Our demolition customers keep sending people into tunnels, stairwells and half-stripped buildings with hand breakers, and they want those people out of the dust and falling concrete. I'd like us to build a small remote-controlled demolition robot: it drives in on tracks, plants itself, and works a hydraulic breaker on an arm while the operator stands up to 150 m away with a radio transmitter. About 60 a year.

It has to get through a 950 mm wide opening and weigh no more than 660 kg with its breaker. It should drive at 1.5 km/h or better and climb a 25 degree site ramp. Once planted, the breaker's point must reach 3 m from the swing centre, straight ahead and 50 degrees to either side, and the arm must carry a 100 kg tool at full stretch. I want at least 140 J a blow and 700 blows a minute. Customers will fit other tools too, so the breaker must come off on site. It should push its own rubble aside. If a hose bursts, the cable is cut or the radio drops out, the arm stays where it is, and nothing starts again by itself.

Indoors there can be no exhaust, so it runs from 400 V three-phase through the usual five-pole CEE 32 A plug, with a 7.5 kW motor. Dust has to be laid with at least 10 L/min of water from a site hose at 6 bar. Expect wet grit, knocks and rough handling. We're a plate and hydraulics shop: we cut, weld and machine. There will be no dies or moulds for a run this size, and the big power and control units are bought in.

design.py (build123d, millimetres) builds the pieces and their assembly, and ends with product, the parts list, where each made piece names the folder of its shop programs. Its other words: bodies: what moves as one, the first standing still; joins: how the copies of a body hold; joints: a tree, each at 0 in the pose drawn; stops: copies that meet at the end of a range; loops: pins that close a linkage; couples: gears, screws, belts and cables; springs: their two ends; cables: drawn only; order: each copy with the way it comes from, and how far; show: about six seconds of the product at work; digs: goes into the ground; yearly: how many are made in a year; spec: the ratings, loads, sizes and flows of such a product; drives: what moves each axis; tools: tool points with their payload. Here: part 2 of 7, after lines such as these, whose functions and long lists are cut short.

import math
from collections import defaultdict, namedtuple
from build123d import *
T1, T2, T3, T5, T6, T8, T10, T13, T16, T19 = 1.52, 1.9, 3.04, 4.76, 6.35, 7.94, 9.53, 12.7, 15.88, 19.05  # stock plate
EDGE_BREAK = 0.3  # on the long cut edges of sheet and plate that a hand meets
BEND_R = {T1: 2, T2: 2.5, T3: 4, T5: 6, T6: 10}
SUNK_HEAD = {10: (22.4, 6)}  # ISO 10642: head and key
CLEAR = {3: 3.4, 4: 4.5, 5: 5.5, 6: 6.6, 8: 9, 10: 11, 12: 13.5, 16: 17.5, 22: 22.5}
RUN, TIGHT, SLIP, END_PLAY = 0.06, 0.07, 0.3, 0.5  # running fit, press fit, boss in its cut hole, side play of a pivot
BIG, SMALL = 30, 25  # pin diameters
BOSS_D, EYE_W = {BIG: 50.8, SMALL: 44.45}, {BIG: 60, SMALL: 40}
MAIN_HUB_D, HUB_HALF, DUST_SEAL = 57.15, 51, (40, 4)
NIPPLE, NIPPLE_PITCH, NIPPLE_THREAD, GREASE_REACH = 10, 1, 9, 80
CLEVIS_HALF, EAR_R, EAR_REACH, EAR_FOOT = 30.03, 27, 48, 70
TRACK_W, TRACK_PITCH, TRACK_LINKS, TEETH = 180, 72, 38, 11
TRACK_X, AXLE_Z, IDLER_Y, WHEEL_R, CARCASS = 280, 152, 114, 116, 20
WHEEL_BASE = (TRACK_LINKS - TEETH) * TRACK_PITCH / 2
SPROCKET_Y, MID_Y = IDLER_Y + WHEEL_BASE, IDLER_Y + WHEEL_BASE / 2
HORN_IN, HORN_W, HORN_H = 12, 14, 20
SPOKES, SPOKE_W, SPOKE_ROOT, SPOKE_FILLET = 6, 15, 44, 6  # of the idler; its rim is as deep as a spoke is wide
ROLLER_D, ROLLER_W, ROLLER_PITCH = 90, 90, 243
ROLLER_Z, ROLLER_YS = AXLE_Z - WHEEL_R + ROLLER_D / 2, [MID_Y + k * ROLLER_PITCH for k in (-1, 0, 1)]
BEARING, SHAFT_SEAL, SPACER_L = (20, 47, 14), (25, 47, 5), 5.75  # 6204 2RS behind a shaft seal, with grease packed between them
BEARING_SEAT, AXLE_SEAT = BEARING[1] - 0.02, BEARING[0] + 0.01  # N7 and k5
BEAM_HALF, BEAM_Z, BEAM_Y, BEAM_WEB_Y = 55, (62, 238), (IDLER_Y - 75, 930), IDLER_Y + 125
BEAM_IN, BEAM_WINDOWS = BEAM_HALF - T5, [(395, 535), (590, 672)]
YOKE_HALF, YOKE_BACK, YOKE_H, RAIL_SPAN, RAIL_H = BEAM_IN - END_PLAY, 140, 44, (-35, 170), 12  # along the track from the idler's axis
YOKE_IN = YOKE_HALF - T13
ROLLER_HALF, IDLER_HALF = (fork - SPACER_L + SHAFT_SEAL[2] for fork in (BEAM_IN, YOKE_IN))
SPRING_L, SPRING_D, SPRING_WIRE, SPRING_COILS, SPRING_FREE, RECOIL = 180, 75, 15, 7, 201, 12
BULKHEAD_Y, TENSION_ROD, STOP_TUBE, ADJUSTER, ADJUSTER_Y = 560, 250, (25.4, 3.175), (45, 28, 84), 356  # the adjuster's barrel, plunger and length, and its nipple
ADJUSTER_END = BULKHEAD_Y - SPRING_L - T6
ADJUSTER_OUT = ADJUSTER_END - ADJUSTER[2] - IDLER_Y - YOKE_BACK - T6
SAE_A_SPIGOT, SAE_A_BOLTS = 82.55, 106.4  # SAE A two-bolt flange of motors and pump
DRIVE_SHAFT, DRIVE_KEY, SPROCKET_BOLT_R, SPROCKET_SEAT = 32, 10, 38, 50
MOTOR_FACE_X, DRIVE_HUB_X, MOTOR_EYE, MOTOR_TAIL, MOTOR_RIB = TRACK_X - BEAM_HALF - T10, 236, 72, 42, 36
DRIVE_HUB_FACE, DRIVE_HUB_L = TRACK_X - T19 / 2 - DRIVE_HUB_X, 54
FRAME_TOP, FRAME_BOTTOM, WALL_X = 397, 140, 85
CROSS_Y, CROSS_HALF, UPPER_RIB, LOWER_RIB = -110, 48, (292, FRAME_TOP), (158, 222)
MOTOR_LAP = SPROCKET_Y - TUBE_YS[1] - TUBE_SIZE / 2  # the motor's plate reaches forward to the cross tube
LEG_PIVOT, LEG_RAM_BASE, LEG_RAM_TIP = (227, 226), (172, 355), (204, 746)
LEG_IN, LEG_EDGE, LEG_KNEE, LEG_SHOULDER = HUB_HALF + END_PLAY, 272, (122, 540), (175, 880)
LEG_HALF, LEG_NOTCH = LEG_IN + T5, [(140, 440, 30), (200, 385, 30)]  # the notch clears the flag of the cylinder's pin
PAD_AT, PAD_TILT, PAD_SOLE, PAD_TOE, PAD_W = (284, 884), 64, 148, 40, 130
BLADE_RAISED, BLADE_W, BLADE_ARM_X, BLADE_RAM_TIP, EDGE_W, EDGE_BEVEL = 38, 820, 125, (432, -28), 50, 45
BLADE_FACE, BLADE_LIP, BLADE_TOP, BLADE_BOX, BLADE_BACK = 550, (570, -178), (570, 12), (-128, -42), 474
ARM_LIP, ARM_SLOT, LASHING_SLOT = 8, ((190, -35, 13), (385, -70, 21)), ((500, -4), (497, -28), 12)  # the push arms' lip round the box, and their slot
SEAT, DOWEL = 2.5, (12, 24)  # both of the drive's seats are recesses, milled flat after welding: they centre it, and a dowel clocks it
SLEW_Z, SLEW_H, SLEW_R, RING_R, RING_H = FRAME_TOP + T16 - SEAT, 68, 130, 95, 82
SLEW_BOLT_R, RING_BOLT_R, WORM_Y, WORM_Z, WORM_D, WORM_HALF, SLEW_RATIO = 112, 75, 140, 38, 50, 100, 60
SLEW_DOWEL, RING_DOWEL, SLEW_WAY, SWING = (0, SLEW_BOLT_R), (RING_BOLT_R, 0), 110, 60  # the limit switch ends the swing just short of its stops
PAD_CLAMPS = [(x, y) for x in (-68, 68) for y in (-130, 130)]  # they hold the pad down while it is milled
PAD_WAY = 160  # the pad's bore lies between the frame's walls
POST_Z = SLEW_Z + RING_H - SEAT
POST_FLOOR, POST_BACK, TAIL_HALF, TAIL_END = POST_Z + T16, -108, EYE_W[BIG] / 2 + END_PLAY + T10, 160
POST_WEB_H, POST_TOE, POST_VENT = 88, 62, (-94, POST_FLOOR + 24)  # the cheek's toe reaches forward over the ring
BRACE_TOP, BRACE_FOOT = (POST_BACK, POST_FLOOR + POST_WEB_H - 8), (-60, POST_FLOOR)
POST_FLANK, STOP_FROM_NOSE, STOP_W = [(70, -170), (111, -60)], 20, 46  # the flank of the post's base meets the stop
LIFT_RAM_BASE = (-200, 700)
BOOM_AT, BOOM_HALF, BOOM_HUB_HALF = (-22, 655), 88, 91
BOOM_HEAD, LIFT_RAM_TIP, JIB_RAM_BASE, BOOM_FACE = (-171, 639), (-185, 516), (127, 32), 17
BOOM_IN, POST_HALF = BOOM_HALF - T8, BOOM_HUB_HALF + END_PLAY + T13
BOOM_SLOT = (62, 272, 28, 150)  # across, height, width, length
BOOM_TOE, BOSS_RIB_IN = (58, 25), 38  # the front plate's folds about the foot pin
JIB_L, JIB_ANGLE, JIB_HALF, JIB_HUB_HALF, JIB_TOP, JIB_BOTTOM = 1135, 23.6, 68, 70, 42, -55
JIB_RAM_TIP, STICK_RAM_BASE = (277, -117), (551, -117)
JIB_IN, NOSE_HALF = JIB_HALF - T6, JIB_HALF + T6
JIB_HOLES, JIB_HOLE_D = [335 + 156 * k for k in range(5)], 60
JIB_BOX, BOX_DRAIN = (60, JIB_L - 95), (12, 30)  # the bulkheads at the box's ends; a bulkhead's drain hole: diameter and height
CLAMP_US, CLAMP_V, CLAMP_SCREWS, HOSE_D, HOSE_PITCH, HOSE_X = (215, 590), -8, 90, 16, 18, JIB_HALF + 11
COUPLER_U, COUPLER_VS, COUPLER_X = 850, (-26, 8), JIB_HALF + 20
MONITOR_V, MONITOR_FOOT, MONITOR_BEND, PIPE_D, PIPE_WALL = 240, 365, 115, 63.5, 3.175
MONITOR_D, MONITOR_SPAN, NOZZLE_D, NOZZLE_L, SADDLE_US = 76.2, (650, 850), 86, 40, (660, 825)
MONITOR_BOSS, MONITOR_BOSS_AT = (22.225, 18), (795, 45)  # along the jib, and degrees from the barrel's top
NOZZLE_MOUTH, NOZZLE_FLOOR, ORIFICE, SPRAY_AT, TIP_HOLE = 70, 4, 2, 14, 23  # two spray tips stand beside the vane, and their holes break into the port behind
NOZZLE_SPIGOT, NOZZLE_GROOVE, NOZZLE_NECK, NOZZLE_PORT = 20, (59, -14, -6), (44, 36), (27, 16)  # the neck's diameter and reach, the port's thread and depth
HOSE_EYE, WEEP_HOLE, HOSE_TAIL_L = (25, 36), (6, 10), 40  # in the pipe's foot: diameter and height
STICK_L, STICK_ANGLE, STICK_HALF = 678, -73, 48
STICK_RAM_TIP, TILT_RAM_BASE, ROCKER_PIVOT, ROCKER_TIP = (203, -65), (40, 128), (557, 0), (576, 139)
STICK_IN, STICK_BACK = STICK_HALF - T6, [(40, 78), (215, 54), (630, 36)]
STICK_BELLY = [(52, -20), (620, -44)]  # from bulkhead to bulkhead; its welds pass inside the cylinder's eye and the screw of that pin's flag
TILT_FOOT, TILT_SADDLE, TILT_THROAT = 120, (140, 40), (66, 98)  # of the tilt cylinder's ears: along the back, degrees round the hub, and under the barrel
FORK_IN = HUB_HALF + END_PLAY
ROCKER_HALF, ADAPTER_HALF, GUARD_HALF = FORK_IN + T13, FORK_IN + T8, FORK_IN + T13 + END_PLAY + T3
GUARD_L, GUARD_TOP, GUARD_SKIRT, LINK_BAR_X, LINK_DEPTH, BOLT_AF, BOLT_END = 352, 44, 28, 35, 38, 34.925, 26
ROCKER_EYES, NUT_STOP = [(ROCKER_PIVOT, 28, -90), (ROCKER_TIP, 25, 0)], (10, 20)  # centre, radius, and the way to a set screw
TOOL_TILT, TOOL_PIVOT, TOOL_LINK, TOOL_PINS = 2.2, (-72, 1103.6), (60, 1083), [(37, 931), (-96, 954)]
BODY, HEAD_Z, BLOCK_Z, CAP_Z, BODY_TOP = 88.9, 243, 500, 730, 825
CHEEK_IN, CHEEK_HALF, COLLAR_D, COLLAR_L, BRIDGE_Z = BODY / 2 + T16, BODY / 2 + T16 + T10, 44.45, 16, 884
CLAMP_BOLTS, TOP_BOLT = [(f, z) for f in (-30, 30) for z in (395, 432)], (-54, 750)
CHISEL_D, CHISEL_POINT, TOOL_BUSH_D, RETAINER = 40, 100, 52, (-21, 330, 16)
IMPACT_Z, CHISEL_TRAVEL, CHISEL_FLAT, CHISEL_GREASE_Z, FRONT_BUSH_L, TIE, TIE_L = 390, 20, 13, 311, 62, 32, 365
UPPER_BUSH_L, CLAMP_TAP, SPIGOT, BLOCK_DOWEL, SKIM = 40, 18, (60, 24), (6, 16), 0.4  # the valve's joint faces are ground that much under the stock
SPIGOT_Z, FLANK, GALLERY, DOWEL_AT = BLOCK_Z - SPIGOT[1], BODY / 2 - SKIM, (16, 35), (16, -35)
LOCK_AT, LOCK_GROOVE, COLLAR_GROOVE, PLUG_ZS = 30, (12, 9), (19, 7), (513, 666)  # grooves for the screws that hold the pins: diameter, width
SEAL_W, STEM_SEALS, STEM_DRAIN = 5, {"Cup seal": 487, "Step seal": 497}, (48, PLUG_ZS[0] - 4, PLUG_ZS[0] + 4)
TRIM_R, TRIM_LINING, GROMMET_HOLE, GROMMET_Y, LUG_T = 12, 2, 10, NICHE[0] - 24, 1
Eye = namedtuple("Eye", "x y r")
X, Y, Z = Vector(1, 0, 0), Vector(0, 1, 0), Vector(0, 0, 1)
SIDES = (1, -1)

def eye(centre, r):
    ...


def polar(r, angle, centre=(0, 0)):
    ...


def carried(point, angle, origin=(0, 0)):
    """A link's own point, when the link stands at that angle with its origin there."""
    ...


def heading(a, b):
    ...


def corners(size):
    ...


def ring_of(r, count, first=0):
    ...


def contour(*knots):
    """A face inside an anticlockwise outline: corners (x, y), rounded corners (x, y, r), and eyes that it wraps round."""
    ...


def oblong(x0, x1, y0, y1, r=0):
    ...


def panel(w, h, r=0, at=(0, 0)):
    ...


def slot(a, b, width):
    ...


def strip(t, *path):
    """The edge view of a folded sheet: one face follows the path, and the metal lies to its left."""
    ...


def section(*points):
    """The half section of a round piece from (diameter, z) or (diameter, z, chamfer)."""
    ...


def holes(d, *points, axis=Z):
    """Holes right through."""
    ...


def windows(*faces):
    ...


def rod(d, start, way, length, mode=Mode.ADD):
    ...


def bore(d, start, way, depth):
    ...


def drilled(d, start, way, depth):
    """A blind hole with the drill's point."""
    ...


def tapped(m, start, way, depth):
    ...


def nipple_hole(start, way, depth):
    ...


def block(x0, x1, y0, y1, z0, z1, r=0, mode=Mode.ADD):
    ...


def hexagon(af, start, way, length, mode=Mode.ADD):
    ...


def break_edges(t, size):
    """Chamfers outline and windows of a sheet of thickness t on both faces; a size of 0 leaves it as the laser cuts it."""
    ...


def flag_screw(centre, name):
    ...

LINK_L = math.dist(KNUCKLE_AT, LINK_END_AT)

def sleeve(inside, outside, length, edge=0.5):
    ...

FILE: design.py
def slew_pad_blank():
    with BuildPart() as p:
        extrude(contour((-105, CROSS_Y - CROSS_HALF - 2, 8), (105, CROSS_Y - CROSS_HALF - 2, 8), (105, -82, 10), (135, -62, 10), (135, 30, 10), (105, 70, 20),
                        (105, 150, 10), (-105, 150, 10), (-105, 70, 20), (-135, 30, 10), (-135, -62, 10), (-105, -82, 10)), amount=T16)
        holes(PAD_WAY, (0, 0))
        holes(CLEAR[6], *PAD_CLAMPS)
    return p.part


def make_slew_pad():
    with BuildPart() as p:
        add(slew_pad_blank())
        bore(2 * SLEW_R + 0.1, (0, 0, T16), -Z, SEAT)
        holes(CLEAR[12], *ring_of(SLEW_BOLT_R, 6))
        holes(DOWEL[0], SLEW_DOWEL)
    return p.part


STOP_WAY = heading(*POST_FLANK) - 90 + SWING
STOP_POINT = carried(polar(STOP_FROM_NOSE, heading(*POST_FLANK), POST_FLANK[0]), SWING)
STOP_ROOT = (STOP_POINT[1] - CROSS_Y - CROSS_HALF - T10 / 2 * math.cos(math.radians(STOP_WAY))) / math.sin(math.radians(STOP_WAY))


def make_swing_stop():
    """Stands aslant behind the front cross member; the post's base meets its edge at x = 0. Its eye takes a shackle, to lift or lash the machine."""
    with BuildPart() as p:
        extrude(contour((-STOP_ROOT, FRAME_TOP - 80), (10, FRAME_TOP - 80, 30), (STOP_W, FRAME_TOP, 60), (STOP_W, POST_FLOOR, 15), (0, POST_FLOOR), (0, POST_Z - 12, 10),
                        (-30, FRAME_TOP, 10), (-STOP_ROOT, FRAME_TOP)), amount=T10)
        holes(20, (STOP_W / 2, POST_FLOOR - 30))
    return p.part


def make_clevis_ear():
    with BuildPart() as p:
        extrude(contour(eye((0, 0), EAR_R), (-EAR_REACH, EAR_FOOT / 2), (-EAR_REACH, -EAR_FOOT / 2)), amount=T10)
        holes(SMALL, (0, 0))
        holes(5, flag_screw((0, 0), "ear"))
    return p.part


# ---------------------------------------------------------------- track units: (y, z), Z across
def make_beam_side(edge_break=EDGE_BREAK):
    low, top = BEAM_Z
    shoulder = top - 24
    with BuildPart() as p:
        extrude(contour((BEAM_Y[0], low + 45, 25), (IDLER_Y, low, 40), (BEAM_Y[1], low, 20), (BEAM_Y[1], top), (BEAM_WEB_Y, top), (BEAM_WEB_Y, shoulder, 5),
                        (IDLER_Y - 30, shoulder, 40), (BEAM_Y[0], shoulder - 25, 15)), amount=T5)
        holes(26, (ADJUSTER_Y, AXLE_Z))  # for the grease gun
        holes(CLEAR[10], *[(y, ROLLER_Z) for y in ROLLER_YS])
        break_edges(T5, edge_break)
    return p.part


def make_inner_beam_side(edge_break=EDGE_BREAK):
    """Its windows let mud out, and a spanner in to the nut that preloads the spring."""
    with BuildPart() as p:
        add(make_beam_side(edge_break=0))
        windows(*[oblong(*span, AXLE_Z - 38, AXLE_Z + 46, 25) for span in BEAM_WINDOWS])
        break_edges(T5, edge_break)
    return p.part


def make_beam_top(edge_break=EDGE_BREAK):
    with BuildPart() as p:
        extrude(oblong(BEAM_WEB_Y, BEAM_Y[1], -BEAM_IN, BEAM_IN), amount=T5)
        windows(oblong(BULKHEAD_Y + 2 * T10, BULKHEAD_Y + 150, -34, 34, 10))  # reaches the nut that preloads the spring, before the track goes on
        break_edges(T5, edge_break)
    return p.part


def make_bulkhead():
    top = BEAM_Z[1] - T5 - AXLE_Z
    with BuildPart() as p:
        extrude(contour((-BEAM_IN, -36), (BEAM_IN, -36), (BEAM_IN, top - 8), (BEAM_IN - 8, top), (8 - BEAM_IN, top), (-BEAM_IN, top - 8)), amount=T10)
        holes(16.4, (0, 0))
    return p.part


def make_motor_plate(edge_break=EDGE_BREAK):
    with BuildPart() as p:
        extrude(contour(eye((0, 0), MOTOR_EYE), (-MOTOR_LAP, MOTOR_TAIL), (-MOTOR_LAP, -MOTOR_TAIL)), amount=T10)
        holes(SAE_A_SPIGOT + SLIP, (0, 0))
        holes(CLEAR[12], *ring_of(SAE_A_BOLTS / 2, 2))
        windows(slot((40 - MOTOR_LAP, 0), (115 - MOTOR_LAP, 0), 44))  # for a slot weld
        break_edges(T10, edge_break)
    return p.part


RIB_SLOPE = math.degrees(math.asin(MOTOR_EYE / math.hypot(MOTOR_LAP, MOTOR_TAIL)) - math.atan2(MOTOR_TAIL, MOTOR_LAP))


def make_motor_rib(edge_break=EDGE_BREAK):
    """Along an edge of the motor's plate, about the motor's axis. Two make a channel of it, deepest at the beam's end."""
    end = BEAM_Y[1] - SPROCKET_Y
    with BuildPart() as p:
        extrude(contour((12 - MOTOR_LAP, 0), (20, 0), (20, 14), (end + 60, MOTOR_RIB, 100), (end - 30, MOTOR_RIB, 100), (12 - MOTOR_LAP, 12)), amount=T6)
        break_edges(T6, edge_break)
    return p.part


def make_guide_rail():
    with BuildPart() as p:
        extrude(oblong(*RAIL_SPAN, -RAIL_H / 2, RAIL_H / 2, 3), amount=T10)
    return p.part


def make_rubber_track():
    """About the idler's axis; a drive window lies at the far end of the sprocket."""
    pitch_r = TEETH * TRACK_PITCH / math.tau
    quarter, inner, outer = pitch_r * math.pi / 2, WHEEL_R - pitch_r, AXLE_Z - pitch_r

    def station(s):
        s = (s + quarter) % (TRACK_LINKS * TRACK_PITCH)
        lap, s = divmod(s, 2 * quarter + WHEEL_BASE)
        angle = min(s / quarter * 90, 180) - 90
        x, y = polar(pitch_r, angle, (WHEEL_BASE / 2 - max(s - 2 * quarter, 0), 0))
        return Pos(WHEEL_BASE / 2, 0) * Rot(0, 0, 180 * lap) * Pos(x, y) * Rot(0, 0, angle) * Plane.YZ.location

    def oval(r):
        return slot((0, 0), (WHEEL_BASE, 0), 2 * r)

    edge = TRACK_W / 2
    with BuildPart() as p:
        for side in SIDES:
            lug = [(-24, side * 14), (0, side * 14), (22, side * 55), (22, side * (edge + 1)), (-8, side * (edge + 1)), (-8, side * 58)]
            tread = [station((k + 0.5 + side / 4) * TRACK_PITCH) * Pos(0, 0, 2) * contour(*lug[::side]) for k in range(TRACK_LINKS)]
            extrude(tread, amount=outer + 2)
        extrude(oval(WHEEL_R + CARCASS), amount=edge, both=True)
        extrude(oval(AXLE_Z), amount=edge, both=True, mode=Mode.INTERSECT)
        windows(oval(WHEEL_R))
        with Locations(*[station(k * TRACK_PITCH) for k in range(TRACK_LINKS)]):
            Box(44, 2 * HORN_IN, 30, mode=Mode.SUBTRACT)
        horn = contour((-16, inner + 1), (-7, inner - HORN_H), (7, inner - HORN_H), (16, inner + 1))
        extrude([station((k + 0.5) * TRACK_PITCH) * Plane.XZ.offset(across).location * horn
                 for k in range(TRACK_LINKS) for across in (HORN_IN, -HORN_IN - HORN_W)], amount=HORN_W)
    return p.part


def make_sprocket(edge_break=EDGE_BREAK):
    root, tip = WHEEL_R - 0.05, WHEEL_R + 18
    with BuildPart() as p:
        rod(2 * root, (0, 0, 0), Z, T19)
        extrude([Rot(0, 0, 360 * k / TEETH) * contour((root - 3, -17), (tip, -7, 5), (tip, 7, 5), (root - 3, 17)) for k in range(TEETH)], amount=T19)
        holes(SPROCKET_SEAT + SLIP, (0, 0))
        holes(CLEAR[10], *ring_of(SPROCKET_BOLT_R, 4, 45))
        holes(44, *ring_of(78, 8, 22.5))
        break_edges(T19, edge_break)
    return p.part


def make_drive_hub():
    flange = DRIVE_HUB_FACE - 13
    with BuildPart() as p:
        revolve(section((DRIVE_SHAFT, 0, 0.5), (56, 0, 1), (56, flange), (100, flange, 1), (100, DRIVE_HUB_FACE, 0.5), (SPROCKET_SEAT, DRIVE_HUB_FACE),
                        (SPROCKET_SEAT, DRIVE_HUB_L, 1), (DRIVE_SHAFT, DRIVE_HUB_L, 0.5)), Axis.Z)
        windows(oblong(0, DRIVE_SHAFT / 2 + 3.3, -DRIVE_KEY / 2, DRIVE_KEY / 2))
        holes(10, *ring_of(SPROCKET_BOLT_R, 4, 45))
    return p.part


def make_end_washer():
    with BuildPart() as p:
        rod(48, (0, 0, 0), Z, T6)
        holes(CLEAR[10], (0, 0))
    return p.part


def make_travel_motor():
    """Its SAE A flange bears on z = 0; the ports stand on +Y. Springs apply the disc brake in its back."""
    with BuildPart() as p:
        extrude(contour(eye((-SAE_A_BOLTS / 2, 0), 13), eye((0, 0), 46), eye((SAE_A_BOLTS / 2, 0), 13), eye((0, 0), 46)), amount=-15)
        rod(SAE_A_SPIGOT, (0, 0, 0), Z, 6)
        rod(76, (0, 0, 0), -Z, 75)
        rod(120, (0, 0, -75), -Z, 92)
        for x, y in ring_of(48, 7):
            hexagon(13, (x, y, -167), -Z, 8)
        block(-32, 32, 20, 56, -72, -26, 4)
        for x, y in ring_of(SAE_A_BOLTS / 2, 2):
            bore(CLEAR[12], (x, y, 0), -Z, 15)
        bore(DRIVE_SHAFT + 3.2, (0, 0, 6), -Z, 66)
    return p.part


def make_travel_shaft():
    shoulder = DRIVE_HUB_X - MOTOR_FACE_X
    end = shoulder + DRIVE_HUB_L - 1
    with BuildPart() as p:
        revolve(section((0, -59.8), (DRIVE_SHAFT + 3, -59.8), (DRIVE_SHAFT + 3, shoulder), (DRIVE_SHAFT - 0.02, shoulder), (DRIVE_SHAFT - 0.02, end, 1), (0, end)), Axis.Z)
        block(10, DRIVE_SHAFT / 2 + 3, 0.02 - DRIVE_KEY / 2, DRIVE_KEY / 2 - 0.02, shoulder + 4, end - 4)
        bore(10, (0, 0, end), -Z, 24)
    return p.part


def make_idler_wheel():
    with BuildPart() as p:
        rod(2 * WHEEL_R - 0.1, (0, 0, 0), Z, T19)
        holes(63.5 + SLIP, (0, 0))
        with BuildSketch() as gaps:
            Circle(WHEEL_R - SPOKE_W)
            Circle(SPOKE_ROOT, mode=Mode.SUBTRACT)
            with PolarLocations(WHEEL_R / 2, SPOKES):
                Rectangle(WHEEL_R, SPOKE_W, mode=Mode.SUBTRACT)
            fillet(gaps.vertices(), SPOKE_FILLET)
        extrude(amount=T19, mode=Mode.SUBTRACT)
    return p.part


def bearing_seats(half):
    floor = half - SHAFT_SEAL[2] - BEARING[2]
    return [(BEARING_SEAT, half, 0.5), (BEARING_SEAT, floor), (41, floor)]


def make_idler_hub():
    end = [(63.5, IDLER_HALF, 1), *bearing_seats(IDLER_HALF)]
    with BuildPart() as p:
        revolve(section(*end, *[(k[0], -k[1], *k[2:]) for k in end[::-1]]), Axis.Z)
    return p.part


def make_bottom_roller():
    """Two treads run outside the track's horns; a collar at each end shields the seal."""
    half, waist, gap, seats = ROLLER_W / 2, ROLLER_D - 2 * HORN_H - 4, HORN_IN + HORN_W + 1, bearing_seats(ROLLER_HALF)
    end = [(waist, gap), (ROLLER_D, gap), (ROLLER_D, half, 2), (56, half), (56, ROLLER_HALF, 0.5), *seats, (41, seats[-1][1] - 1), (30, seats[-1][1] - 1)]
    with BuildPart() as p:
        revolve(section(*end, *[(k[0], -k[1], *k[2:]) for k in end[::-1]]), Axis.Z)
    return p.part


def axle(half):
    shoulder, seat = half - SPACER_L - BEARING[2], AXLE_SEAT
    with BuildPart() as p:
        revolve(section((0, -half), (seat, -half, 0.5), (seat, -shoulder), (25.4, -shoulder), (25.4, shoulder), (seat, shoulder), (seat, half, 0.5), (0, half)), Axis.Z)
        for side in SIDES:
            tapped(10, (0, 0, side * half), Z * -side, 18)
    return p.part


def make_roller_axle():
    return axle(BEAM_IN)


def make_idler_axle():
    return axle(YOKE_IN)


def make_axle_spacer():
    """Holds a bearing's inner ring against the axle's shoulder; the seal's lip runs on it."""
    return sleeve(BEARING[0] + 0.1, SHAFT_SEAL[0], SPACER_L, 0.3)


def make_shaft_seal():
    return sleeve(SHAFT_SEAL[0] - 1, SHAFT_SEAL[1] + 0.3, SHAFT_SEAL[2])


def yoke_arm_blank():
    with BuildPart() as p:
        extrude(oblong(-YOKE_H / 2, YOKE_BACK + 10, -YOKE_H / 2, YOKE_H / 2, 3), amount=T13)
    return p.part


def make_yoke_arm():
    """A slide block between the beam's rails; the axle's screw is sunk in its outer face."""
    with BuildPart() as p:
        add(yoke_arm_blank())
        with Locations((0, 0, T13)):
            CounterSinkHole(CLEAR[10] / 2, SUNK_HEAD[10][0] / 2, counter_sink_angle=90)
    return p.part


def make_yoke_back():
    with BuildPart() as p:
        extrude(panel(2 * YOKE_IN, YOKE_H), amount=T13)
        holes(16, (0, 0))
    return p.part


def make_adjuster_barrel():
    """Along Z from its mouth. Grease pumped in through the nipple on +X pushes the plunger out and tightens the track; slackened, the nipple lets it back."""
    d, plunger, length = ADJUSTER
    with BuildPart() as p:
        revolve(section((plunger + 0.1, 0), (d, 0, 1), (d, length, 1), (16, length), (16, length - 16), (0, length - 16), (0, length - 22), (plunger + 0.1, length - 22)), Axis.Z)
        nipple = length + ADJUSTER_Y - ADJUSTER_END
        rod(10, (d / 2 - 1, 0, nipple), X, 3)
        hexagon(14, (d / 2 + 2, 0, nipple), X, 8)
        rod(6.5, (d / 2 + 10, 0, nipple), X, 8)
    return p.part


def make_adjuster_plunger():
    """Screwed into the yoke. It stands at the setting that the new track takes, on the grease behind it."""
    with BuildPart() as p:
        revolve(section((0, -12), (16, -12, 1), (16, 0), (ADJUSTER[1], 0), (ADJUSTER[1], ADJUSTER_OUT + 37, 1), (0, ADJUSTER_OUT + 37)), Axis.Z)
    return p.part


def make_spring_seat():
    with BuildPart() as p:
        rod(SPRING_D + 2, (0, 0, 0), Z, T6)
        holes(16.4, (0, 0))
    return p.part


def make_stop_tube():
    """Meets the bulkhead before the spring is solid."""
    d, wall = STOP_TUBE
    with BuildPart() as p:
        rod(d, (0, 0, 0), Z, SPRING_L - RECOIL)
        holes(d - 2 * wall, (0, 0))
    return p.part


def make_recoil_spring():
    with BuildPart() as p:
        rod(SPRING_D, (0, 0, 0), Z, SPRING_L)
        holes(SPRING_D - 2 * SPRING_WIRE, (0, 0))
    return p.part


# ---------------------------------------------------------------- outriggers
def on_pad(along, inward):
    return carried((along, -inward), -PAD_TILT, PAD_AT)


def make_leg_plate(edge_break=EDGE_BREAK):
    with BuildPart() as p:
        extrude(contour(eye(LEG_PIVOT, LEG_EDGE - LEG_PIVOT[0]), (LEG_EDGE, 775, 30), on_pad(64, T6), on_pad(-64, T6), (*LEG_SHOULDER, 15), (*LEG_KNEE, 150),
                        *LEG_NOTCH), amount=T5)
        holes(SMALL, LEG_PIVOT)
        holes(BOSS_D[SMALL] + SLIP, LEG_RAM_TIP)
        holes(5, flag_screw(LEG_PIVOT, "leg"), flag_screw(LEG_RAM_TIP, "leg_tip"))
        break_edges(T5, edge_break)
    return p.part


def make_leg_outer_web():
    with BuildPart() as p:
        extrude(oblong(LEG_PIVOT[1] + 55, 770, -LEG_IN, LEG_IN), amount=T3)
    return p.part


def make_leg_inner_web():
    with BuildPart() as p:
        extrude(strip(T3, (232, 921), (LEG_SHOULDER[0] + 1, LEG_SHOULDER[1] - 2), (LEG_KNEE[0] + 11, LEG_KNEE[1] + 65)), amount=LEG_IN, both=True)
    return p.part


def make_foot_pad(edge_break=EDGE_BREAK):
    sole = PAD_SOLE / 2
    with BuildPart() as p:
        extrude(strip(T6, polar(PAD_TOE, -28, (sole, 0)), (sole, 0), (-sole, 0), polar(PAD_TOE, 208, (-sole, 0))), amount=PAD_W / 2, both=True)
        holes(12, *[(side * 36, 0, 0) for side in SIDES], axis=Y)
        break_edges(T6, edge_break)
    return p.part


# ---------------------------------------------------------------- dozer blade
BLADE_KNEES = [(BLADE_FACE, BLADE_BOX[0] - 7), (BLADE_FACE, BLADE_BOX[1] + 7)]
BLADE_HALF = BLADE_W / 2 - T5
OUTER_BOX_L = BLADE_HALF - BLADE_ARM_X - T13 / 2


def make_mouldboard(edge_break=EDGE_BREAK):
    with BuildPart() as p:
        extrude(strip(T5, BLADE_LIP, *BLADE_KNEES, BLADE_TOP), amount=BLADE_HALF, both=True)
        break_edges(T5, edge_break)
    return p.part


def blade_box(length):
    """A length of the box behind the mouldboard; the push arms run through between the three, as its diaphragms."""
    low, high = BLADE_BOX
    with BuildPart() as p:
        extrude(strip(T3, (BLADE_FACE - T5, high), (BLADE_BACK, high), (BLADE_BACK, low), (BLADE_FACE - T5, low)), amount=length / 2, both=True)
        holes(6, (BLADE_BACK + 35, 0, 0), axis=Y)  # vent
    return p.part


def make_blade_box():
    return blade_box(2 * BLADE_ARM_X - T13)


def make_outer_box():
    return blade_box(OUTER_BOX_L)


def make_blade_end():
    with BuildPart() as p:
        extrude(contour((BLADE_LIP[0] + 4, BLADE_LIP[1] - 8), (*BLADE_KNEES[0], 20), (*BLADE_KNEES[1], 20), BLADE_TOP, (545, 22, 8), (486, 12, 20),
                        (BLADE_BACK - 8, BLADE_BOX[0] - 10, 12)), amount=T5)
        windows(slot(*LASHING_SLOT))
    return p.part


def make_cutting_edge():
    """Its bevelled edge lies along y = 0."""
    with BuildPart() as p:
        extrude(Plane.YZ * contour((0, 0), (EDGE_W, 0), (EDGE_W, T8), (T8 / math.tan(math.radians(EDGE_BEVEL)), T8)), amount=BLADE_HALF, both=True)
        break_edges(T8, EDGE_BREAK)
    return p.part


def make_push_arm(edge_break=EDGE_BREAK):
    """Welded to the mouldboard, and all round to the box on both of its sides, so that a load on one corner twists the whole box and bends none of its walls."""
    low, high, root = BLADE_BOX[0] - ARM_LIP, BLADE_BOX[1] + ARM_LIP, BLADE_BACK - ARM_LIP
    with BuildPart() as p:
        extrude(contour(eye((0, 0), 33), (root, low, 100), (BLADE_FACE - T5, low), (BLADE_FACE - T5, high), (root, high, 100)), amount=T13)
        holes(BOSS_D[SMALL] + SLIP, (0, 0))
        windows(contour(*[Eye(*end) for end in ARM_SLOT]))
        break_edges(T13, edge_break)
    return p.part


def make_blade_ear():
    """It reaches over the box's top to the mouldboard, so that the cylinder's thrust goes along that wall and not across the back."""
    low, high = BLADE_BOX
    with BuildPart() as p:
        extrude(contour(eye(BLADE_RAM_TIP, EAR_R), (BLADE_BACK - 18, low + 8), (BLADE_BACK, low + 8), (BLADE_BACK, high, 6), (BLADE_FACE - T5, high),
                        (BLADE_FACE - T5, high + ARM_LIP)), amount=T10)
        holes(SMALL, BLADE_RAM_TIP)
        holes(5, flag_screw(BLADE_RAM_TIP, "blade_tip"))
    return p.part


# ---------------------------------------------------------------- slew drive and post
def make_slew_housing():
    with BuildPart() as p:
        rod(2 * SLEW_R, (0, 0, 0), Z, SLEW_H)
        extrude(Plane.XY.offset(SEAT + 1) * contour((-106, -186, 6), (30, -186, 45), (100, -80), (-106, -60)), amount=SLEW_H - SEAT - 1)
        block(-WORM_HALF, WORM_HALF, 60, WORM_Y + 42, SEAT + 1, SLEW_H + 6, 6)
        extrude(Plane.YZ.offset(WORM_HALF) * panel(136, 68, 10, (WORM_Y, WORM_Z)), amount=12)
        block(-WORM_HALF - 45, -WORM_HALF, WORM_Y - 30, WORM_Y + 30, WORM_Z - 30, WORM_Z + 30, 4)  # the geared limit switch
        bore(2 * RING_R + 0.4, (0, 0, 0), Z, RING_H)
        bore(2 * (WORM_Y - WORM_D / 2), (0, 0, 27), Z, 24)
        bore(WORM_D + 0.4, (WORM_HALF + 12, WORM_Y, WORM_Z), -X, 2 * WORM_HALF)
        bore(60, (WORM_HALF + 12, WORM_Y, WORM_Z), -X, 7)
        for x, y in ring_of(SLEW_BOLT_R, 6):
            bore(12, (x, y, 0), Z, 22)
        bore(DOWEL[0], SLEW_DOWEL, Z, 14)
        for side in SIDES:
            bore(10, (WORM_HALF + 12, WORM_Y + side * SAE_A_BOLTS / 2, WORM_Z), -X, 12)
        for x in (-80, -42):
            bore(10, (x, -186, 40), Y, 10)
        for x, y in [polar(SLEW_BOLT_R + 6, angle) for angle in range(-120, -20, 18)]:
            hexagon(10, (x, y, SLEW_H), Z, 6)
    return p.part


def make_slew_ring():
    wheel = 2 * (WORM_Y - WORM_D / 2) - 0.4
    with BuildPart() as p:
        revolve(section((SLEW_WAY, 2), (2 * RING_R, 2), (2 * RING_R, 27.2), (wheel, 27.2), (wheel, 50.8), (2 * RING_R, 50.8), (2 * RING_R, RING_H, 0.5), (SLEW_WAY, RING_H, 1)), Axis.Z)
        for x, y in ring_of(RING_BOLT_R, 6, 30):
            bore(12, (x, y, RING_H), -Z, 24)
        bore(DOWEL[0], (*RING_DOWEL, RING_H), -Z, 14)
    return p.part


def make_slew_worm():
    """Along Z from the motor's flange; bored for the motor's keyed shaft."""
    with BuildPart() as p:
        rod(WORM_D, (0, 0, 8), Z, 2 * WORM_HALF - 8.2)
        bore(25, (0, 0, 8), Z, 45)
        block(0, 15.8, -4, 4, 8, 53, mode=Mode.SUBTRACT)
    return p.part


def make_swing_motor():
    with BuildPart() as p:
        extrude(contour(eye((-SAE_A_BOLTS / 2, 0), 13), eye((0, 0), 37), eye((SAE_A_BOLTS / 2, 0), 13), eye((0, 0), 37)), amount=-14)
        rod(59.9, (0, 0, 0), Z, 6)
        rod(74, (0, 0, 0), -Z, 135)
        block(20, 41, -25, 25, -70, -26, 4)
        holes(CLEAR[10], *ring_of(SAE_A_BOLTS / 2, 2))
        bore(25.2, (0, 0, 6), -Z, 56)
    return p.part


def keyed_shaft(d, start, end, key, key_from):
    with BuildPart() as p:
        revolve(section((0, start), (d - 0.02, start), (d - 0.02, end, 1), (0, end)), Axis.Z)
        block(0, d / 2 + 0.3 * key, 0.02 - key / 2, key / 2 - 0.02, key_from, end - 3)
    return p.part


def make_swing_shaft():
    return keyed_shaft(25, -49.8, 52.9, 8, 12)


def post_base_blank():
    half = [(*POST_FLANK[0], 25), (*POST_FLANK[1], 60), (POST_FLANK[1][0], 116, 12), (TAIL_HALF, 140, 12), (TAIL_HALF, TAIL_END)]
    with BuildPart() as p:
        extrude(contour(*half, *[(-k[0], *k[1:]) for k in half[::-1]]), amount=T16)
        holes(SLEW_WAY, (0, 0))
    return p.part


def make_post_base():
    with BuildPart() as p:
        add(post_base_blank())
        bore(2 * RING_R + 0.1, (0, 0, 0), Z, SEAT)
        holes(CLEAR[12], *ring_of(RING_BOLT_R, 6, 30))
        holes(DOWEL[0], RING_DOWEL)
        break_edges(T16, EDGE_BREAK)
    return p.part


def make_post_cheek(edge_break=EDGE_BREAK):
    with BuildPart() as p:
        extrude(contour((POST_BACK - T10, POST_FLOOR), (POST_TOE, POST_FLOOR), (POST_TOE, POST_FLOOR + 6), (24, POST_FLOOR + 22, 35), eye(BOOM_AT, 45),
                        (POST_BACK - T10, POST_FLOOR + POST_WEB_H + 15, 20)), amount=T13)
        holes(BIG, BOOM_AT)
        holes(13, POST_VENT)  # vents the box behind the brace
        holes(6, flag_screw(BOOM_AT, "boom"))
        break_edges(T13, edge_break)
    return p.part


def make_post_web():
    """Joins a cheek to the tail."""
    with BuildPart() as p:
        extrude(oblong(TAIL_HALF, POST_HALF - T13, 0, POST_WEB_H), amount=T10)
    return p.part


def make_post_brace():
    """Leans against the web. With it and the base it makes a closed box, which carries the lift cylinder's moment from tail to cheek in torsion.
    Its square ends leave open grooves, which are welded through; the fillets along its sides have a 7 mm throat."""
    with BuildPart() as p:
        extrude(oblong(0, math.dist(BRACE_TOP, BRACE_FOOT), TAIL_HALF, POST_HALF - T13), amount=T10)
    return p.part


def make_post_tail(edge_break=EDGE_BREAK):
    with BuildPart() as p:
        extrude(contour((-TAIL_END, POST_FLOOR), (-45, POST_FLOOR), (-45, POST_FLOOR + 35, 10), (-128, 632, 30), eye(LIFT_RAM_BASE, 30), (-226, 590, 60)), amount=T10)
        holes(BIG, LIFT_RAM_BASE)
        holes(6, flag_screw(LIFT_RAM_BASE, "lift_base"))
        break_edges(T10, edge_break)
    return p.part


# ---------------------------------------------------------------- first section
def make_boom_side(edge_break=EDGE_BREAK):
    with BuildPart() as p:
        extrude(contour(eye((0, 0), 68), (72, -12, 20), eye(JIB_RAM_BASE, 35), (25, 178, 50), (25, 475, 200), (14, 542, 80), (-110, 668, 60), eye(BOOM_HEAD, 42),
                        eye(LIFT_RAM_TIP, 46), (-108, 425, 90), (-96, 245, 300)), amount=T8)
        holes(MAIN_HUB_D + SLIP, (0, 0))
        holes(BOSS_D[BIG] + SLIP, BOOM_HEAD, LIFT_RAM_TIP, JIB_RAM_BASE)
        holes(6, flag_screw(BOOM_HEAD, "jib"), flag_screw(LIFT_RAM_TIP, "lift_tip"), flag_screw(JIB_RAM_BASE, "jib_base"))
        break_edges(T8, edge_break)
    return p.part

def make_boom_front(edge_break=EDGE_BREAK):
    across, height, width, length = BOOM_SLOT
    reach, (far, near) = (length - width) / 2, BOOM_TOE
    with BuildPart() as p:
        extrude(strip(T5, (-near, -far), (near, -far), (far, -near), (far, near), (BOOM_FACE, 75), (BOOM_FACE, 535)), amount=BOOM_IN, both=True)
        windows(*[Plane.YZ * slot((height - reach, side * (across - 4)), (height + reach, side * (across - 4)), width) for side in SIDES])
        break_edges(T5, edge_break)
    return p.part


def make_boss_rib():
    """Props the inner end of a long boss from the front plate, close beside the cylinder's eye."""
    (far, near), (u, v) = BOOM_TOE, JIB_RAM_BASE
    with BuildPart() as p:
        extrude(contour((far, 5 - near), (u + 22, v - 32, 10), (u + 22, v - 9), (u - 22, v - 4), (far, v - 4)), amount=T8)
        holes(BOSS_D[BIG] + 0.1, JIB_RAM_BASE)
    return p.part


BOOM_BACK = [(-54, -20), (-82, 410), (BOOM_FACE - T5, 520)]  # foot, fold, and the bulkhead's edge on the front plate
BOOM_WINDOWS = [(115, 132, 45, (148, 0)), (54, 136, 22, (74, 0))]  # in back and bulkhead: length, width, corners and middle


def make_boom_back(edge_break=EDGE_BREAK):
    """Its top is folded forward to the front plate, as a bulkhead that keeps the box square when the swing twists it."""
    with BuildPart() as p:
        extrude(strip(T5, *BOOM_BACK), amount=BOOM_IN, both=True)
        for start, end, window in zip(BOOM_BACK, BOOM_BACK[1:], BOOM_WINDOWS):  # the hoses enter and leave by short, round windows
            extrude(across(start, heading(start, end)) * panel(*window), amount=2 * T5, both=True, mode=Mode.SUBTRACT)
        break_edges(T5, edge_break)
    return p.part


# ---------------------------------------------------------------- second section and water monitor
def make_jib_side(edge_break=EDGE_BREAK):
    with BuildPart() as p:
        extrude(contour(eye((0, 0), 50), (120, -72, 100), (215, -72, 45), eye(JIB_RAM_TIP, 38), (345, -72, 40), (485, -72, 40), eye(STICK_RAM_BASE, 38),
                        (615, -76, 50), (880, -60, 500), eye((JIB_L, 0), 50), (950, JIB_TOP + 4, 300)), amount=T6)
        holes(MAIN_HUB_D + SLIP, (0, 0))
        holes(BOSS_D[BIG] + SLIP, JIB_RAM_TIP, STICK_RAM_BASE, (JIB_L, 0))
        holes(CLEAR[6], flag_screw((JIB_L, 0), "stick"))
        holes(6, flag_screw(JIB_RAM_TIP, "jib_tip"), flag_screw(STICK_RAM_BASE, "stick_base"))
        holes(6, *[(u, CLAMP_V + side * CLAMP_SCREWS / 2) for u in CLAMP_US for side in SIDES])
        break_edges(T6, edge_break)
    return p.part


def make_nose_plate():
    with BuildPart() as p:
        extrude(contour(eye((0, 0), 43), (-150, 34, 12), (-150, -42, 12)), amount=T6)
        holes(BOSS_D[BIG] + SLIP, (0, 0))
        holes(6, flag_screw((0, 0), "stick"))
    return p.part


def make_jib_top(edge_break=EDGE_BREAK):
    with BuildPart() as p:
        extrude(oblong(20, JIB_L - 70, -JIB_IN, JIB_IN), amount=T5)
        break_edges(T5, edge_break)
    return p.part


def make_jib_bottom():
    """Both ends are folded up to the top plate as bulkheads."""
    (foot, nose), (drain, height) = JIB_BOX, BOX_DRAIN
    with BuildPart() as p:
        extrude(strip(T5, (foot, JIB_TOP - T5), (foot, JIB_BOTTOM), (nose, JIB_BOTTOM), (nose, JIB_TOP - T5)), amount=JIB_IN, both=True)
        holes(JIB_HOLE_D, *[(u, 0) for u in JIB_HOLES], axis=Y)
        holes(drain, (0, JIB_BOTTOM + height), axis=X)
    return p.part


def make_coupler_lug():
    with BuildPart() as p:
        extrude(contour((0, COUPLER_VS[0] - 18), (38, COUPLER_VS[0] - 18, 10), (38, COUPLER_VS[1] + 18, 10), (0, COUPLER_VS[1] + 18)), amount=T10)
        holes(18, *[(COUPLER_X - JIB_HALF, v) for v in COUPLER_VS])
    return p.part


def make_coupler():
    with BuildPart() as p:
        revolve(section((9, -45), (18, -45, 1), (18, 0), (24, 0), (24, 30), (28, 32), (28, 62), (22, 64), (22, 78), (19, 80), (19, 125, 1), (9, 125)), Axis.Z)
        hexagon(26, (0, 0, 0), Z, 12)
        holes(9, (0, 0))
    return p.part


def make_hose_clamp():
    with BuildPart() as p:
        block(-11, 11, -CLAMP_SCREWS / 2 - 9, CLAMP_SCREWS / 2 + 9, 0, 24, 3)
        holes(HOSE_D + 1, *[(0, (k - 1.5) * HOSE_PITCH, HOSE_X - JIB_HALF) for k in range(4)], axis=X)
        holes(CLEAR[6], (0, CLAMP_SCREWS / 2), (0, -CLAMP_SCREWS / 2))
    return p.part


def make_monitor_pipe():
    """It only sheathes the water hose, and stays dry; rain runs out of its foot."""
    rise = MONITOR_V - JIB_TOP
    with BuildPart() as p:
        with BuildLine() as path:
            FilletPolyline((0, 0), (0, rise), (MONITOR_SPAN[0] + 10 - MONITOR_FOOT, rise), radius=MONITOR_BEND)
        with BuildSketch(Plane.XZ):
            Circle(PIPE_D / 2)
            Circle(PIPE_D / 2 - PIPE_WALL, mode=Mode.SUBTRACT)
        sweep(path=path.line)
        bore(HOSE_EYE[0], (-PIPE_D / 2, HOSE_EYE[1], 0), X, PIPE_D / 2)
        holes(WEEP_HOLE[0], (0, WEEP_HOLE[1], 0), axis=X)
    return p.part


def make_pipe_grommet():
    """It follows the pipe's wall, whose axis is Y."""
    d, inside = HOSE_EYE[0], PIPE_D - 2 * PIPE_WALL
    with BuildPart() as p:
        rod(d + 8, (0, 0, 0), -X, PIPE_D)
        revolve(oblong(inside / 2, PIPE_D / 2, -d, d), Axis.Y, mode=Mode.SUBTRACT)
        rod(d, (0, 0, 0), -X, PIPE_D)
        revolve(oblong(inside / 2 - TRIM_LINING, PIPE_D / 2 + TRIM_LINING, -d, d), Axis.Y, mode=Mode.INTERSECT)
        holes(d - 2 * TRIM_LINING, (0, 0, 0), axis=X)
    return p.part


BARREL_L = MONITOR_SPAN[1] - MONITOR_SPAN[0]
NOZZLE_SCREW_Z, NOZZLE_SCREW_WAYS = sum(NOZZLE_GROOVE[1:]) / 2, (X, -Y)


def make_monitor_barrel():
    """Two set screws hold the nozzle in its mouth."""
    with BuildPart() as p:
        revolve(section((PIPE_D + SLIP, 0), (MONITOR_D, 0, 3), (MONITOR_D, BARREL_L, 0.5), (PIPE_D + SLIP, BARREL_L)), Axis.Z)
        for way in NOZZLE_SCREW_WAYS:
            bore(6, (0, 0, BARREL_L + NOZZLE_SCREW_Z), way, MONITOR_D)
    return p.part


def make_monitor_boss():
    d, height = MONITOR_BOSS
    with BuildPart() as p:
        revolve(section((0, 0), (d, 0), (d, height, 2), (0, height)), Axis.Z)
    return p.part


def nozzle_blank():
    neck, reach = NOZZLE_NECK
    with BuildPart() as p:
        revolve(section((0, -reach), (neck, -reach, 1), (neck, -NOZZLE_SPIGOT), (PIPE_D, -NOZZLE_SPIGOT, 1), *grooved(PIPE_D, [NOZZLE_GROOVE]), (PIPE_D, 0),
                        (NOZZLE_D, 0, 3), (NOZZLE_D, NOZZLE_L, 2), (0, NOZZLE_L)), Axis.Z)
    return p.part


def make_nozzle():
    """Stainless, and the only part of the monitor that holds water. It draws out of the barrel with its hose, and drains through its tips when the arm is lowered."""
    m, depth = NOZZLE_PORT
    with BuildPart() as p:
        add(nozzle_blank())
        bore(NOZZLE_MOUTH, (0, 0, NOZZLE_FLOOR), Z, NOZZLE_L)
        tapped(m, (0, 0, -NOZZLE_NECK[1]), Z, depth)
        for side in SIDES:
            nipple_hole((0, side * SPRAY_AT, NOZZLE_FLOOR), -Z, TIP_HOLE)
    return p.part


def make_hose_tail():
    with BuildPart() as p:
        rod(NOZZLE_PORT[0], (0, 0, 0), -Z, 12)
        hexagon(30, (0, 0, 0), Z, 8)
        rod(HOSE_D + 4, (0, 0, 8), Z, HOSE_TAIL_L - 8)
        holes(9, (0, 0))
    return p.part


def make_spray_tip():
    """At 6 bar it gives a flat fan of 6 L/min. It unscrews for cleaning."""
    with BuildPart() as p:
        rod(NIPPLE, (0, 0, 0), -Z, 7)
        hexagon(12, (0, 0, 0), Z, 8)
        rod(10, (0, 0, 8), Z, 6)
        bore(6, (0, 0, -7), Z, 16)
        holes(ORIFICE, (0, 0))
        block(-6, 6, -ORIFICE / 2 - 0.2, ORIFICE / 2 + 0.2, 11, 14, mode=Mode.SUBTRACT)
    return p.part


def make_nozzle_vane():
    with BuildPart() as p:
        extrude(panel(NOZZLE_MOUTH - 0.4, 22), amount=T5)
    return p.part


def make_saddle():
    rise = MONITOR_V - JIB_TOP
    with BuildPart() as p:
        extrude(contour((-55, 0), (55, 0), (45, rise - 6, 3), (-45, rise - 6, 3)), amount=T5)
        holes(MONITOR_D + 0.1, (0, rise))
    return p.part


def make_saddle_gusset():
    with BuildPart() as p:
        extrude(contour((0, 0), (0, 150), (-15, 150), (-75, 0)), amount=T5)
    return p.part


# ---------------------------------------------------------------- third section and tool linkage
def make_stick_side(edge_break=EDGE_BREAK):
    with BuildPart() as p:
        extrude(contour(eye((0, 0), 48), (100, -58, 150), eye(STICK_RAM_TIP, 34), (268, -48, 50), (590, -50, 200), eye((STICK_L, 0), 31), (600, 41, 200),
                        (215, 60, 250), (66, 110, 40)), amount=T6)
        holes(MAIN_HUB_D + SLIP, (0, 0))
        holes(BOSS_D[BIG] + SLIP, STICK_RAM_TIP)
        holes(BOSS_D[SMALL] + SLIP, ROCKER_PIVOT, (STICK_L, 0))
        holes(6, flag_screw(STICK_RAM_TIP, "stick_tip"))
        break_edges(T6, edge_break)
    return p.part


def make_stick_back():
    with BuildPart() as p:
        extrude(strip(T5, *STICK_BACK[::-1]), amount=STICK_IN, both=True)
    return p.part


def under_the_back(u, start, end):
    """The height of the back's inner face at u, on its run from start to end."""
    slope = math.radians(heading(start, end))
    return start[1] + (u - start[0]) * math.tan(slope) - T5 / math.cos(slope)


def make_stick_belly():
    """Closes the box from the pivot to the wrist; both ends are folded up to the back as bulkheads."""
    (foot, nose), (drain, height) = STICK_BELLY, BOX_DRAIN
    tops = under_the_back(foot[0] + T3, *STICK_BACK[:2]), under_the_back(nose[0], *STICK_BACK[1:])
    with BuildPart() as p:
        extrude(strip(T3, (foot[0], tops[0]), foot, nose, (nose[0], tops[1])), amount=STICK_IN, both=True)
        holes(22, ROCKER_PIVOT, axis=Y)  # for the grease gun
        holes(drain, (0, foot[1] + height), axis=X)
    return p.part


def make_tilt_ear():
    """Its foot lies along the back, and its heel reaches down between the side plates and sits on the pivot's hub."""
    edge, slope = STICK_BACK[0], heading(*STICK_BACK[:2])
    toe, (behind, ahead) = polar(TILT_FOOT, slope, edge), [polar(MAIN_HUB_D / 2, angle) for angle in TILT_SADDLE]
    with BuildPart() as p:
        extrude(contour(behind, ahead, polar(T5, slope - 90, edge), edge, toe, polar(5, slope + 90, toe), (*TILT_THROAT, 12), eye(TILT_RAM_BASE, EAR_R),
                        eye(flag_screw(TILT_RAM_BASE, "tilt_base"), 9)), amount=T10)
        holes(MAIN_HUB_D + 0.1, (0, 0))
        holes(SMALL, TILT_RAM_BASE)
        holes(5, flag_screw(TILT_RAM_BASE, "tilt_base"))
    return p.part


def rocker_blank():
    pivot, tip = [eye(centre, r) for centre, r, _ in ROCKER_EYES]
    with BuildPart() as p:
        extrude(contour(pivot, (540, 64, 32), tip, (472, 72, 80)), amount=T13)
        holes(SMALL, ROCKER_PIVOT, ROCKER_TIP)
    return p.part


def make_rocker():
    """Set screws lock both bolts in it, so that they turn in the bronze bushes only."""
    with BuildPart() as p:
        add(rocker_blank())
        for centre, r, angle in ROCKER_EYES:
            bore(6, (*centre, T13 / 2), polar(1, angle), r)
    return p.part


def make_link_bar():
    with BuildPart() as p:
        extrude(oblong(13, LINK_L - 13, -LINK_DEPTH / 2, LINK_DEPTH / 2), amount=T13)
        holes(BOSS_D[SMALL] + 0.1, (0, 0), (LINK_L, 0))
        holes(66, (31, -45))  # clears the third section's nose with the tool curled
    return p.part


def make_link_web():
    with BuildPart() as p:
        extrude(oblong(45, LINK_L - 36, -LINK_BAR_X, LINK_BAR_X), amount=T5)
    return p.part


GUARD_TAB = BOSS_D[SMALL] / 2 + T3


def make_cylinder_guard(edge_break=EDGE_BREAK):
    """About the knuckle, with the rod coming from -X. Its ears ride on the bolt and its tab is screwed to the rod's eye."""
    end, skirt = GUARD_TAB - T3 - BEND_R[T3] - 4, GUARD_TOP - GUARD_SKIRT
    with BuildPart() as p:
        extrude(Plane.YZ * strip(T3, (-40, -GUARD_HALF), (GUARD_TOP, -GUARD_HALF), (GUARD_TOP, GUARD_HALF), (-40, GUARD_HALF)), amount=GUARD_L, both=True)
        extrude(contour((GUARD_TAB - GUARD_L, skirt, 6), (-42, skirt, 20), eye((0, 0), 25), (end, 24), (end, GUARD_TOP + 1), (GUARD_TAB - GUARD_L, GUARD_TOP + 1)),
                amount=100, both=True, mode=Mode.INTERSECT)
        extrude(strip(T3, (GUARD_TAB, -12), (GUARD_TAB, GUARD_TOP), (0, GUARD_TOP)), amount=18, both=True)
        holes(SMALL + 0.2, (0, 0))
        bore(CLEAR[5], (GUARD_TAB, 0, 0), -X, T3)
        break_edges(T3, edge_break)
    return p.part


def make_adapter_side(edge_break=EDGE_BREAK):
    front, rear = TOOL_PINS
    with BuildPart() as p:
        extrude(contour(eye(rear, 28), (-30, 950, 60), eye(front, 30), (56, 1000, 100), eye(TOOL_LINK, 31), (-6, 1098, 50), eye(TOOL_PIVOT, 28), (-82, 1020, 100)), amount=T8)
        holes(SMALL, front, rear, TOOL_LINK, TOOL_PIVOT)
        break_edges(T8, edge_break)
    return p.part


def make_adapter_web():
    with BuildPart() as p:
        extrude(strip(T5, (-70, 996), (42, 980), (58, 1050)), amount=FORK_IN, both=True)
    return p.part


def make_nut_stop():
    """Lies against a flat of the nut, so that the pivot bolt can't turn in the adapter."""
    with BuildPart() as p:
        extrude(panel(*NUT_STOP), amount=T5)
    return p.part


def grooved_pin(d, half, at, groove):
    """A pin with a groove toward each end for the tip of a screw."""
    floor, width = groove
    end = [(d, at - width / 2), (floor, at - width / 2), (floor, at + width / 2), (d, at + width / 2), (d, half, 1), (0, half)]
    with BuildPart() as p:
        revolve(section(*[(k[0], -k[1], *k[2:]) for k in end[::-1]], *end), Axis.Z)
    return p.part


def make_tool_pin():
    return grooved_pin(SMALL - RUN, CHEEK_HALF + COLLAR_L + 3, CHEEK_HALF + COLLAR_L / 2, COLLAR_GROOVE)


def make_pin_collar():
    with BuildPart() as p:
        revolve(section((SMALL, 0, 0.5), (COLLAR_D, 0, 0.5), (COLLAR_D, COLLAR_L, 2), (SMALL, COLLAR_L, 0.5)), Axis.Z)
        bore(6, (COLLAR_D / 2, 0, COLLAR_L / 2), -X, 20)
    return p.part


# ---------------------------------------------------------------- breaker
def make_breaker_cheek(edge_break=EDGE_BREAK):
    front, rear = TOOL_PINS
    with BuildPart() as p:
        extrude(contour((-72, 352, 20), (58, 352, 18), (58, 870, 150), eye(front, 46), (-20, 976, 150), eye(rear, 42), (-92, 850, 200), (-92, 545, 100), (-72, 480, 100)), amount=T10)
        holes(SMALL, front, rear)
        holes(CLEAR[16], *CLAMP_BOLTS, TOP_BOLT)
        break_edges(T10, edge_break)
    return p.part


def make_cheek_bridge():
    with BuildPart() as p:
        extrude(oblong(-85, 52, -CHEEK_IN, CHEEK_IN), amount=T8)
    return p.part


def make_cheek_apron():
    """Stands under the bridge; its notches clear the tie rods' nuts."""
    with BuildPart() as p:
        extrude(contour((-CHEEK_IN, 0), (-CHEEK_IN, -55), (-47, -55), (-47, -28, 6), (-14, -28, 6), (-14, -58, 4), (14, -58, 4), (14, -28, 6), (47, -28, 6), (47, -55),
                        (CHEEK_IN, -55), (CHEEK_IN, 0)), amount=T8)
    return p.part


def make_lower_pad():
    with BuildPart() as p:
        extrude(oblong(-52, 52, 362, 452, 8), amount=T16)
        holes(CLEAR[16], *CLAMP_BOLTS)
        windows(slot((0, 383), (0, 431), 22))  # saves weight between the bolts
    return p.part


def make_upper_pad():
    with BuildPart() as p:
        extrude(oblong(TOP_BOLT[0] - 20, 48, TOP_BOLT[1] - 20, TOP_BOLT[1] + 20, 8), amount=T16)
        holes(CLEAR[16], TOP_BOLT)
    return p.part


TIES = corners((2 * TIE, 2 * TIE))  # the round pieces of the breaker stand along Z, with X forward


def grooved(d, grooves):
    """The corners of square grooves (diameter, from, to) in a bore or shaft of diameter d, with z rising."""
    return [knot for floor, low, high in sorted(grooves, key=lambda groove: groove[1]) for knot in ((d, low), (floor, low), (floor, high), (d, high))]


def seal_grooves(d, seals):
    return [(d + 7, z, z + SEAL_W) for z in seals.values()]


def make_front_head():
    with BuildPart() as p:
        block(-BODY / 2, BODY / 2, -BODY / 2, BODY / 2, HEAD_Z, BLOCK_Z)
        revolve(section((0, HEAD_Z), (TOOL_BUSH_D, HEAD_Z), (TOOL_BUSH_D, HEAD_Z + FRONT_BUSH_L), (CHISEL_D + 1, HEAD_Z + FRONT_BUSH_L), (CHISEL_D + 1, IMPACT_Z - UPPER_BUSH_L),
                        (TOOL_BUSH_D, IMPACT_Z - UPPER_BUSH_L), (TOOL_BUSH_D, SPIGOT_Z, 0.5), (SPIGOT[0], SPIGOT_Z), (SPIGOT[0], BLOCK_Z), (0, BLOCK_Z)), Axis.Z, mode=Mode.SUBTRACT)
        for side in SIDES:
            for f, z in CLAMP_BOLTS:
                tapped(16, (f, side * BODY / 2, z), Y * -side, CLAMP_TAP)
        holes(RETAINER[2], (RETAINER[0], 0, RETAINER[1]), axis=Y)
        bore(8, (-BODY / 2, LOCK_AT, RETAINER[1]), X, BODY / 2 + RETAINER[0])
        nipple_hole((-BODY / 2, 0, CHISEL_GREASE_Z), X, BODY / 2 - 15)
        for x, y in TIES:
            tapped(10, (x, y, BLOCK_Z), -Z, 24)
        drilled(BLOCK_DOWEL[0], (*DOWEL_AT, BLOCK_Z), -Z, BLOCK_DOWEL[1] / 2 + 2)
    return p.part
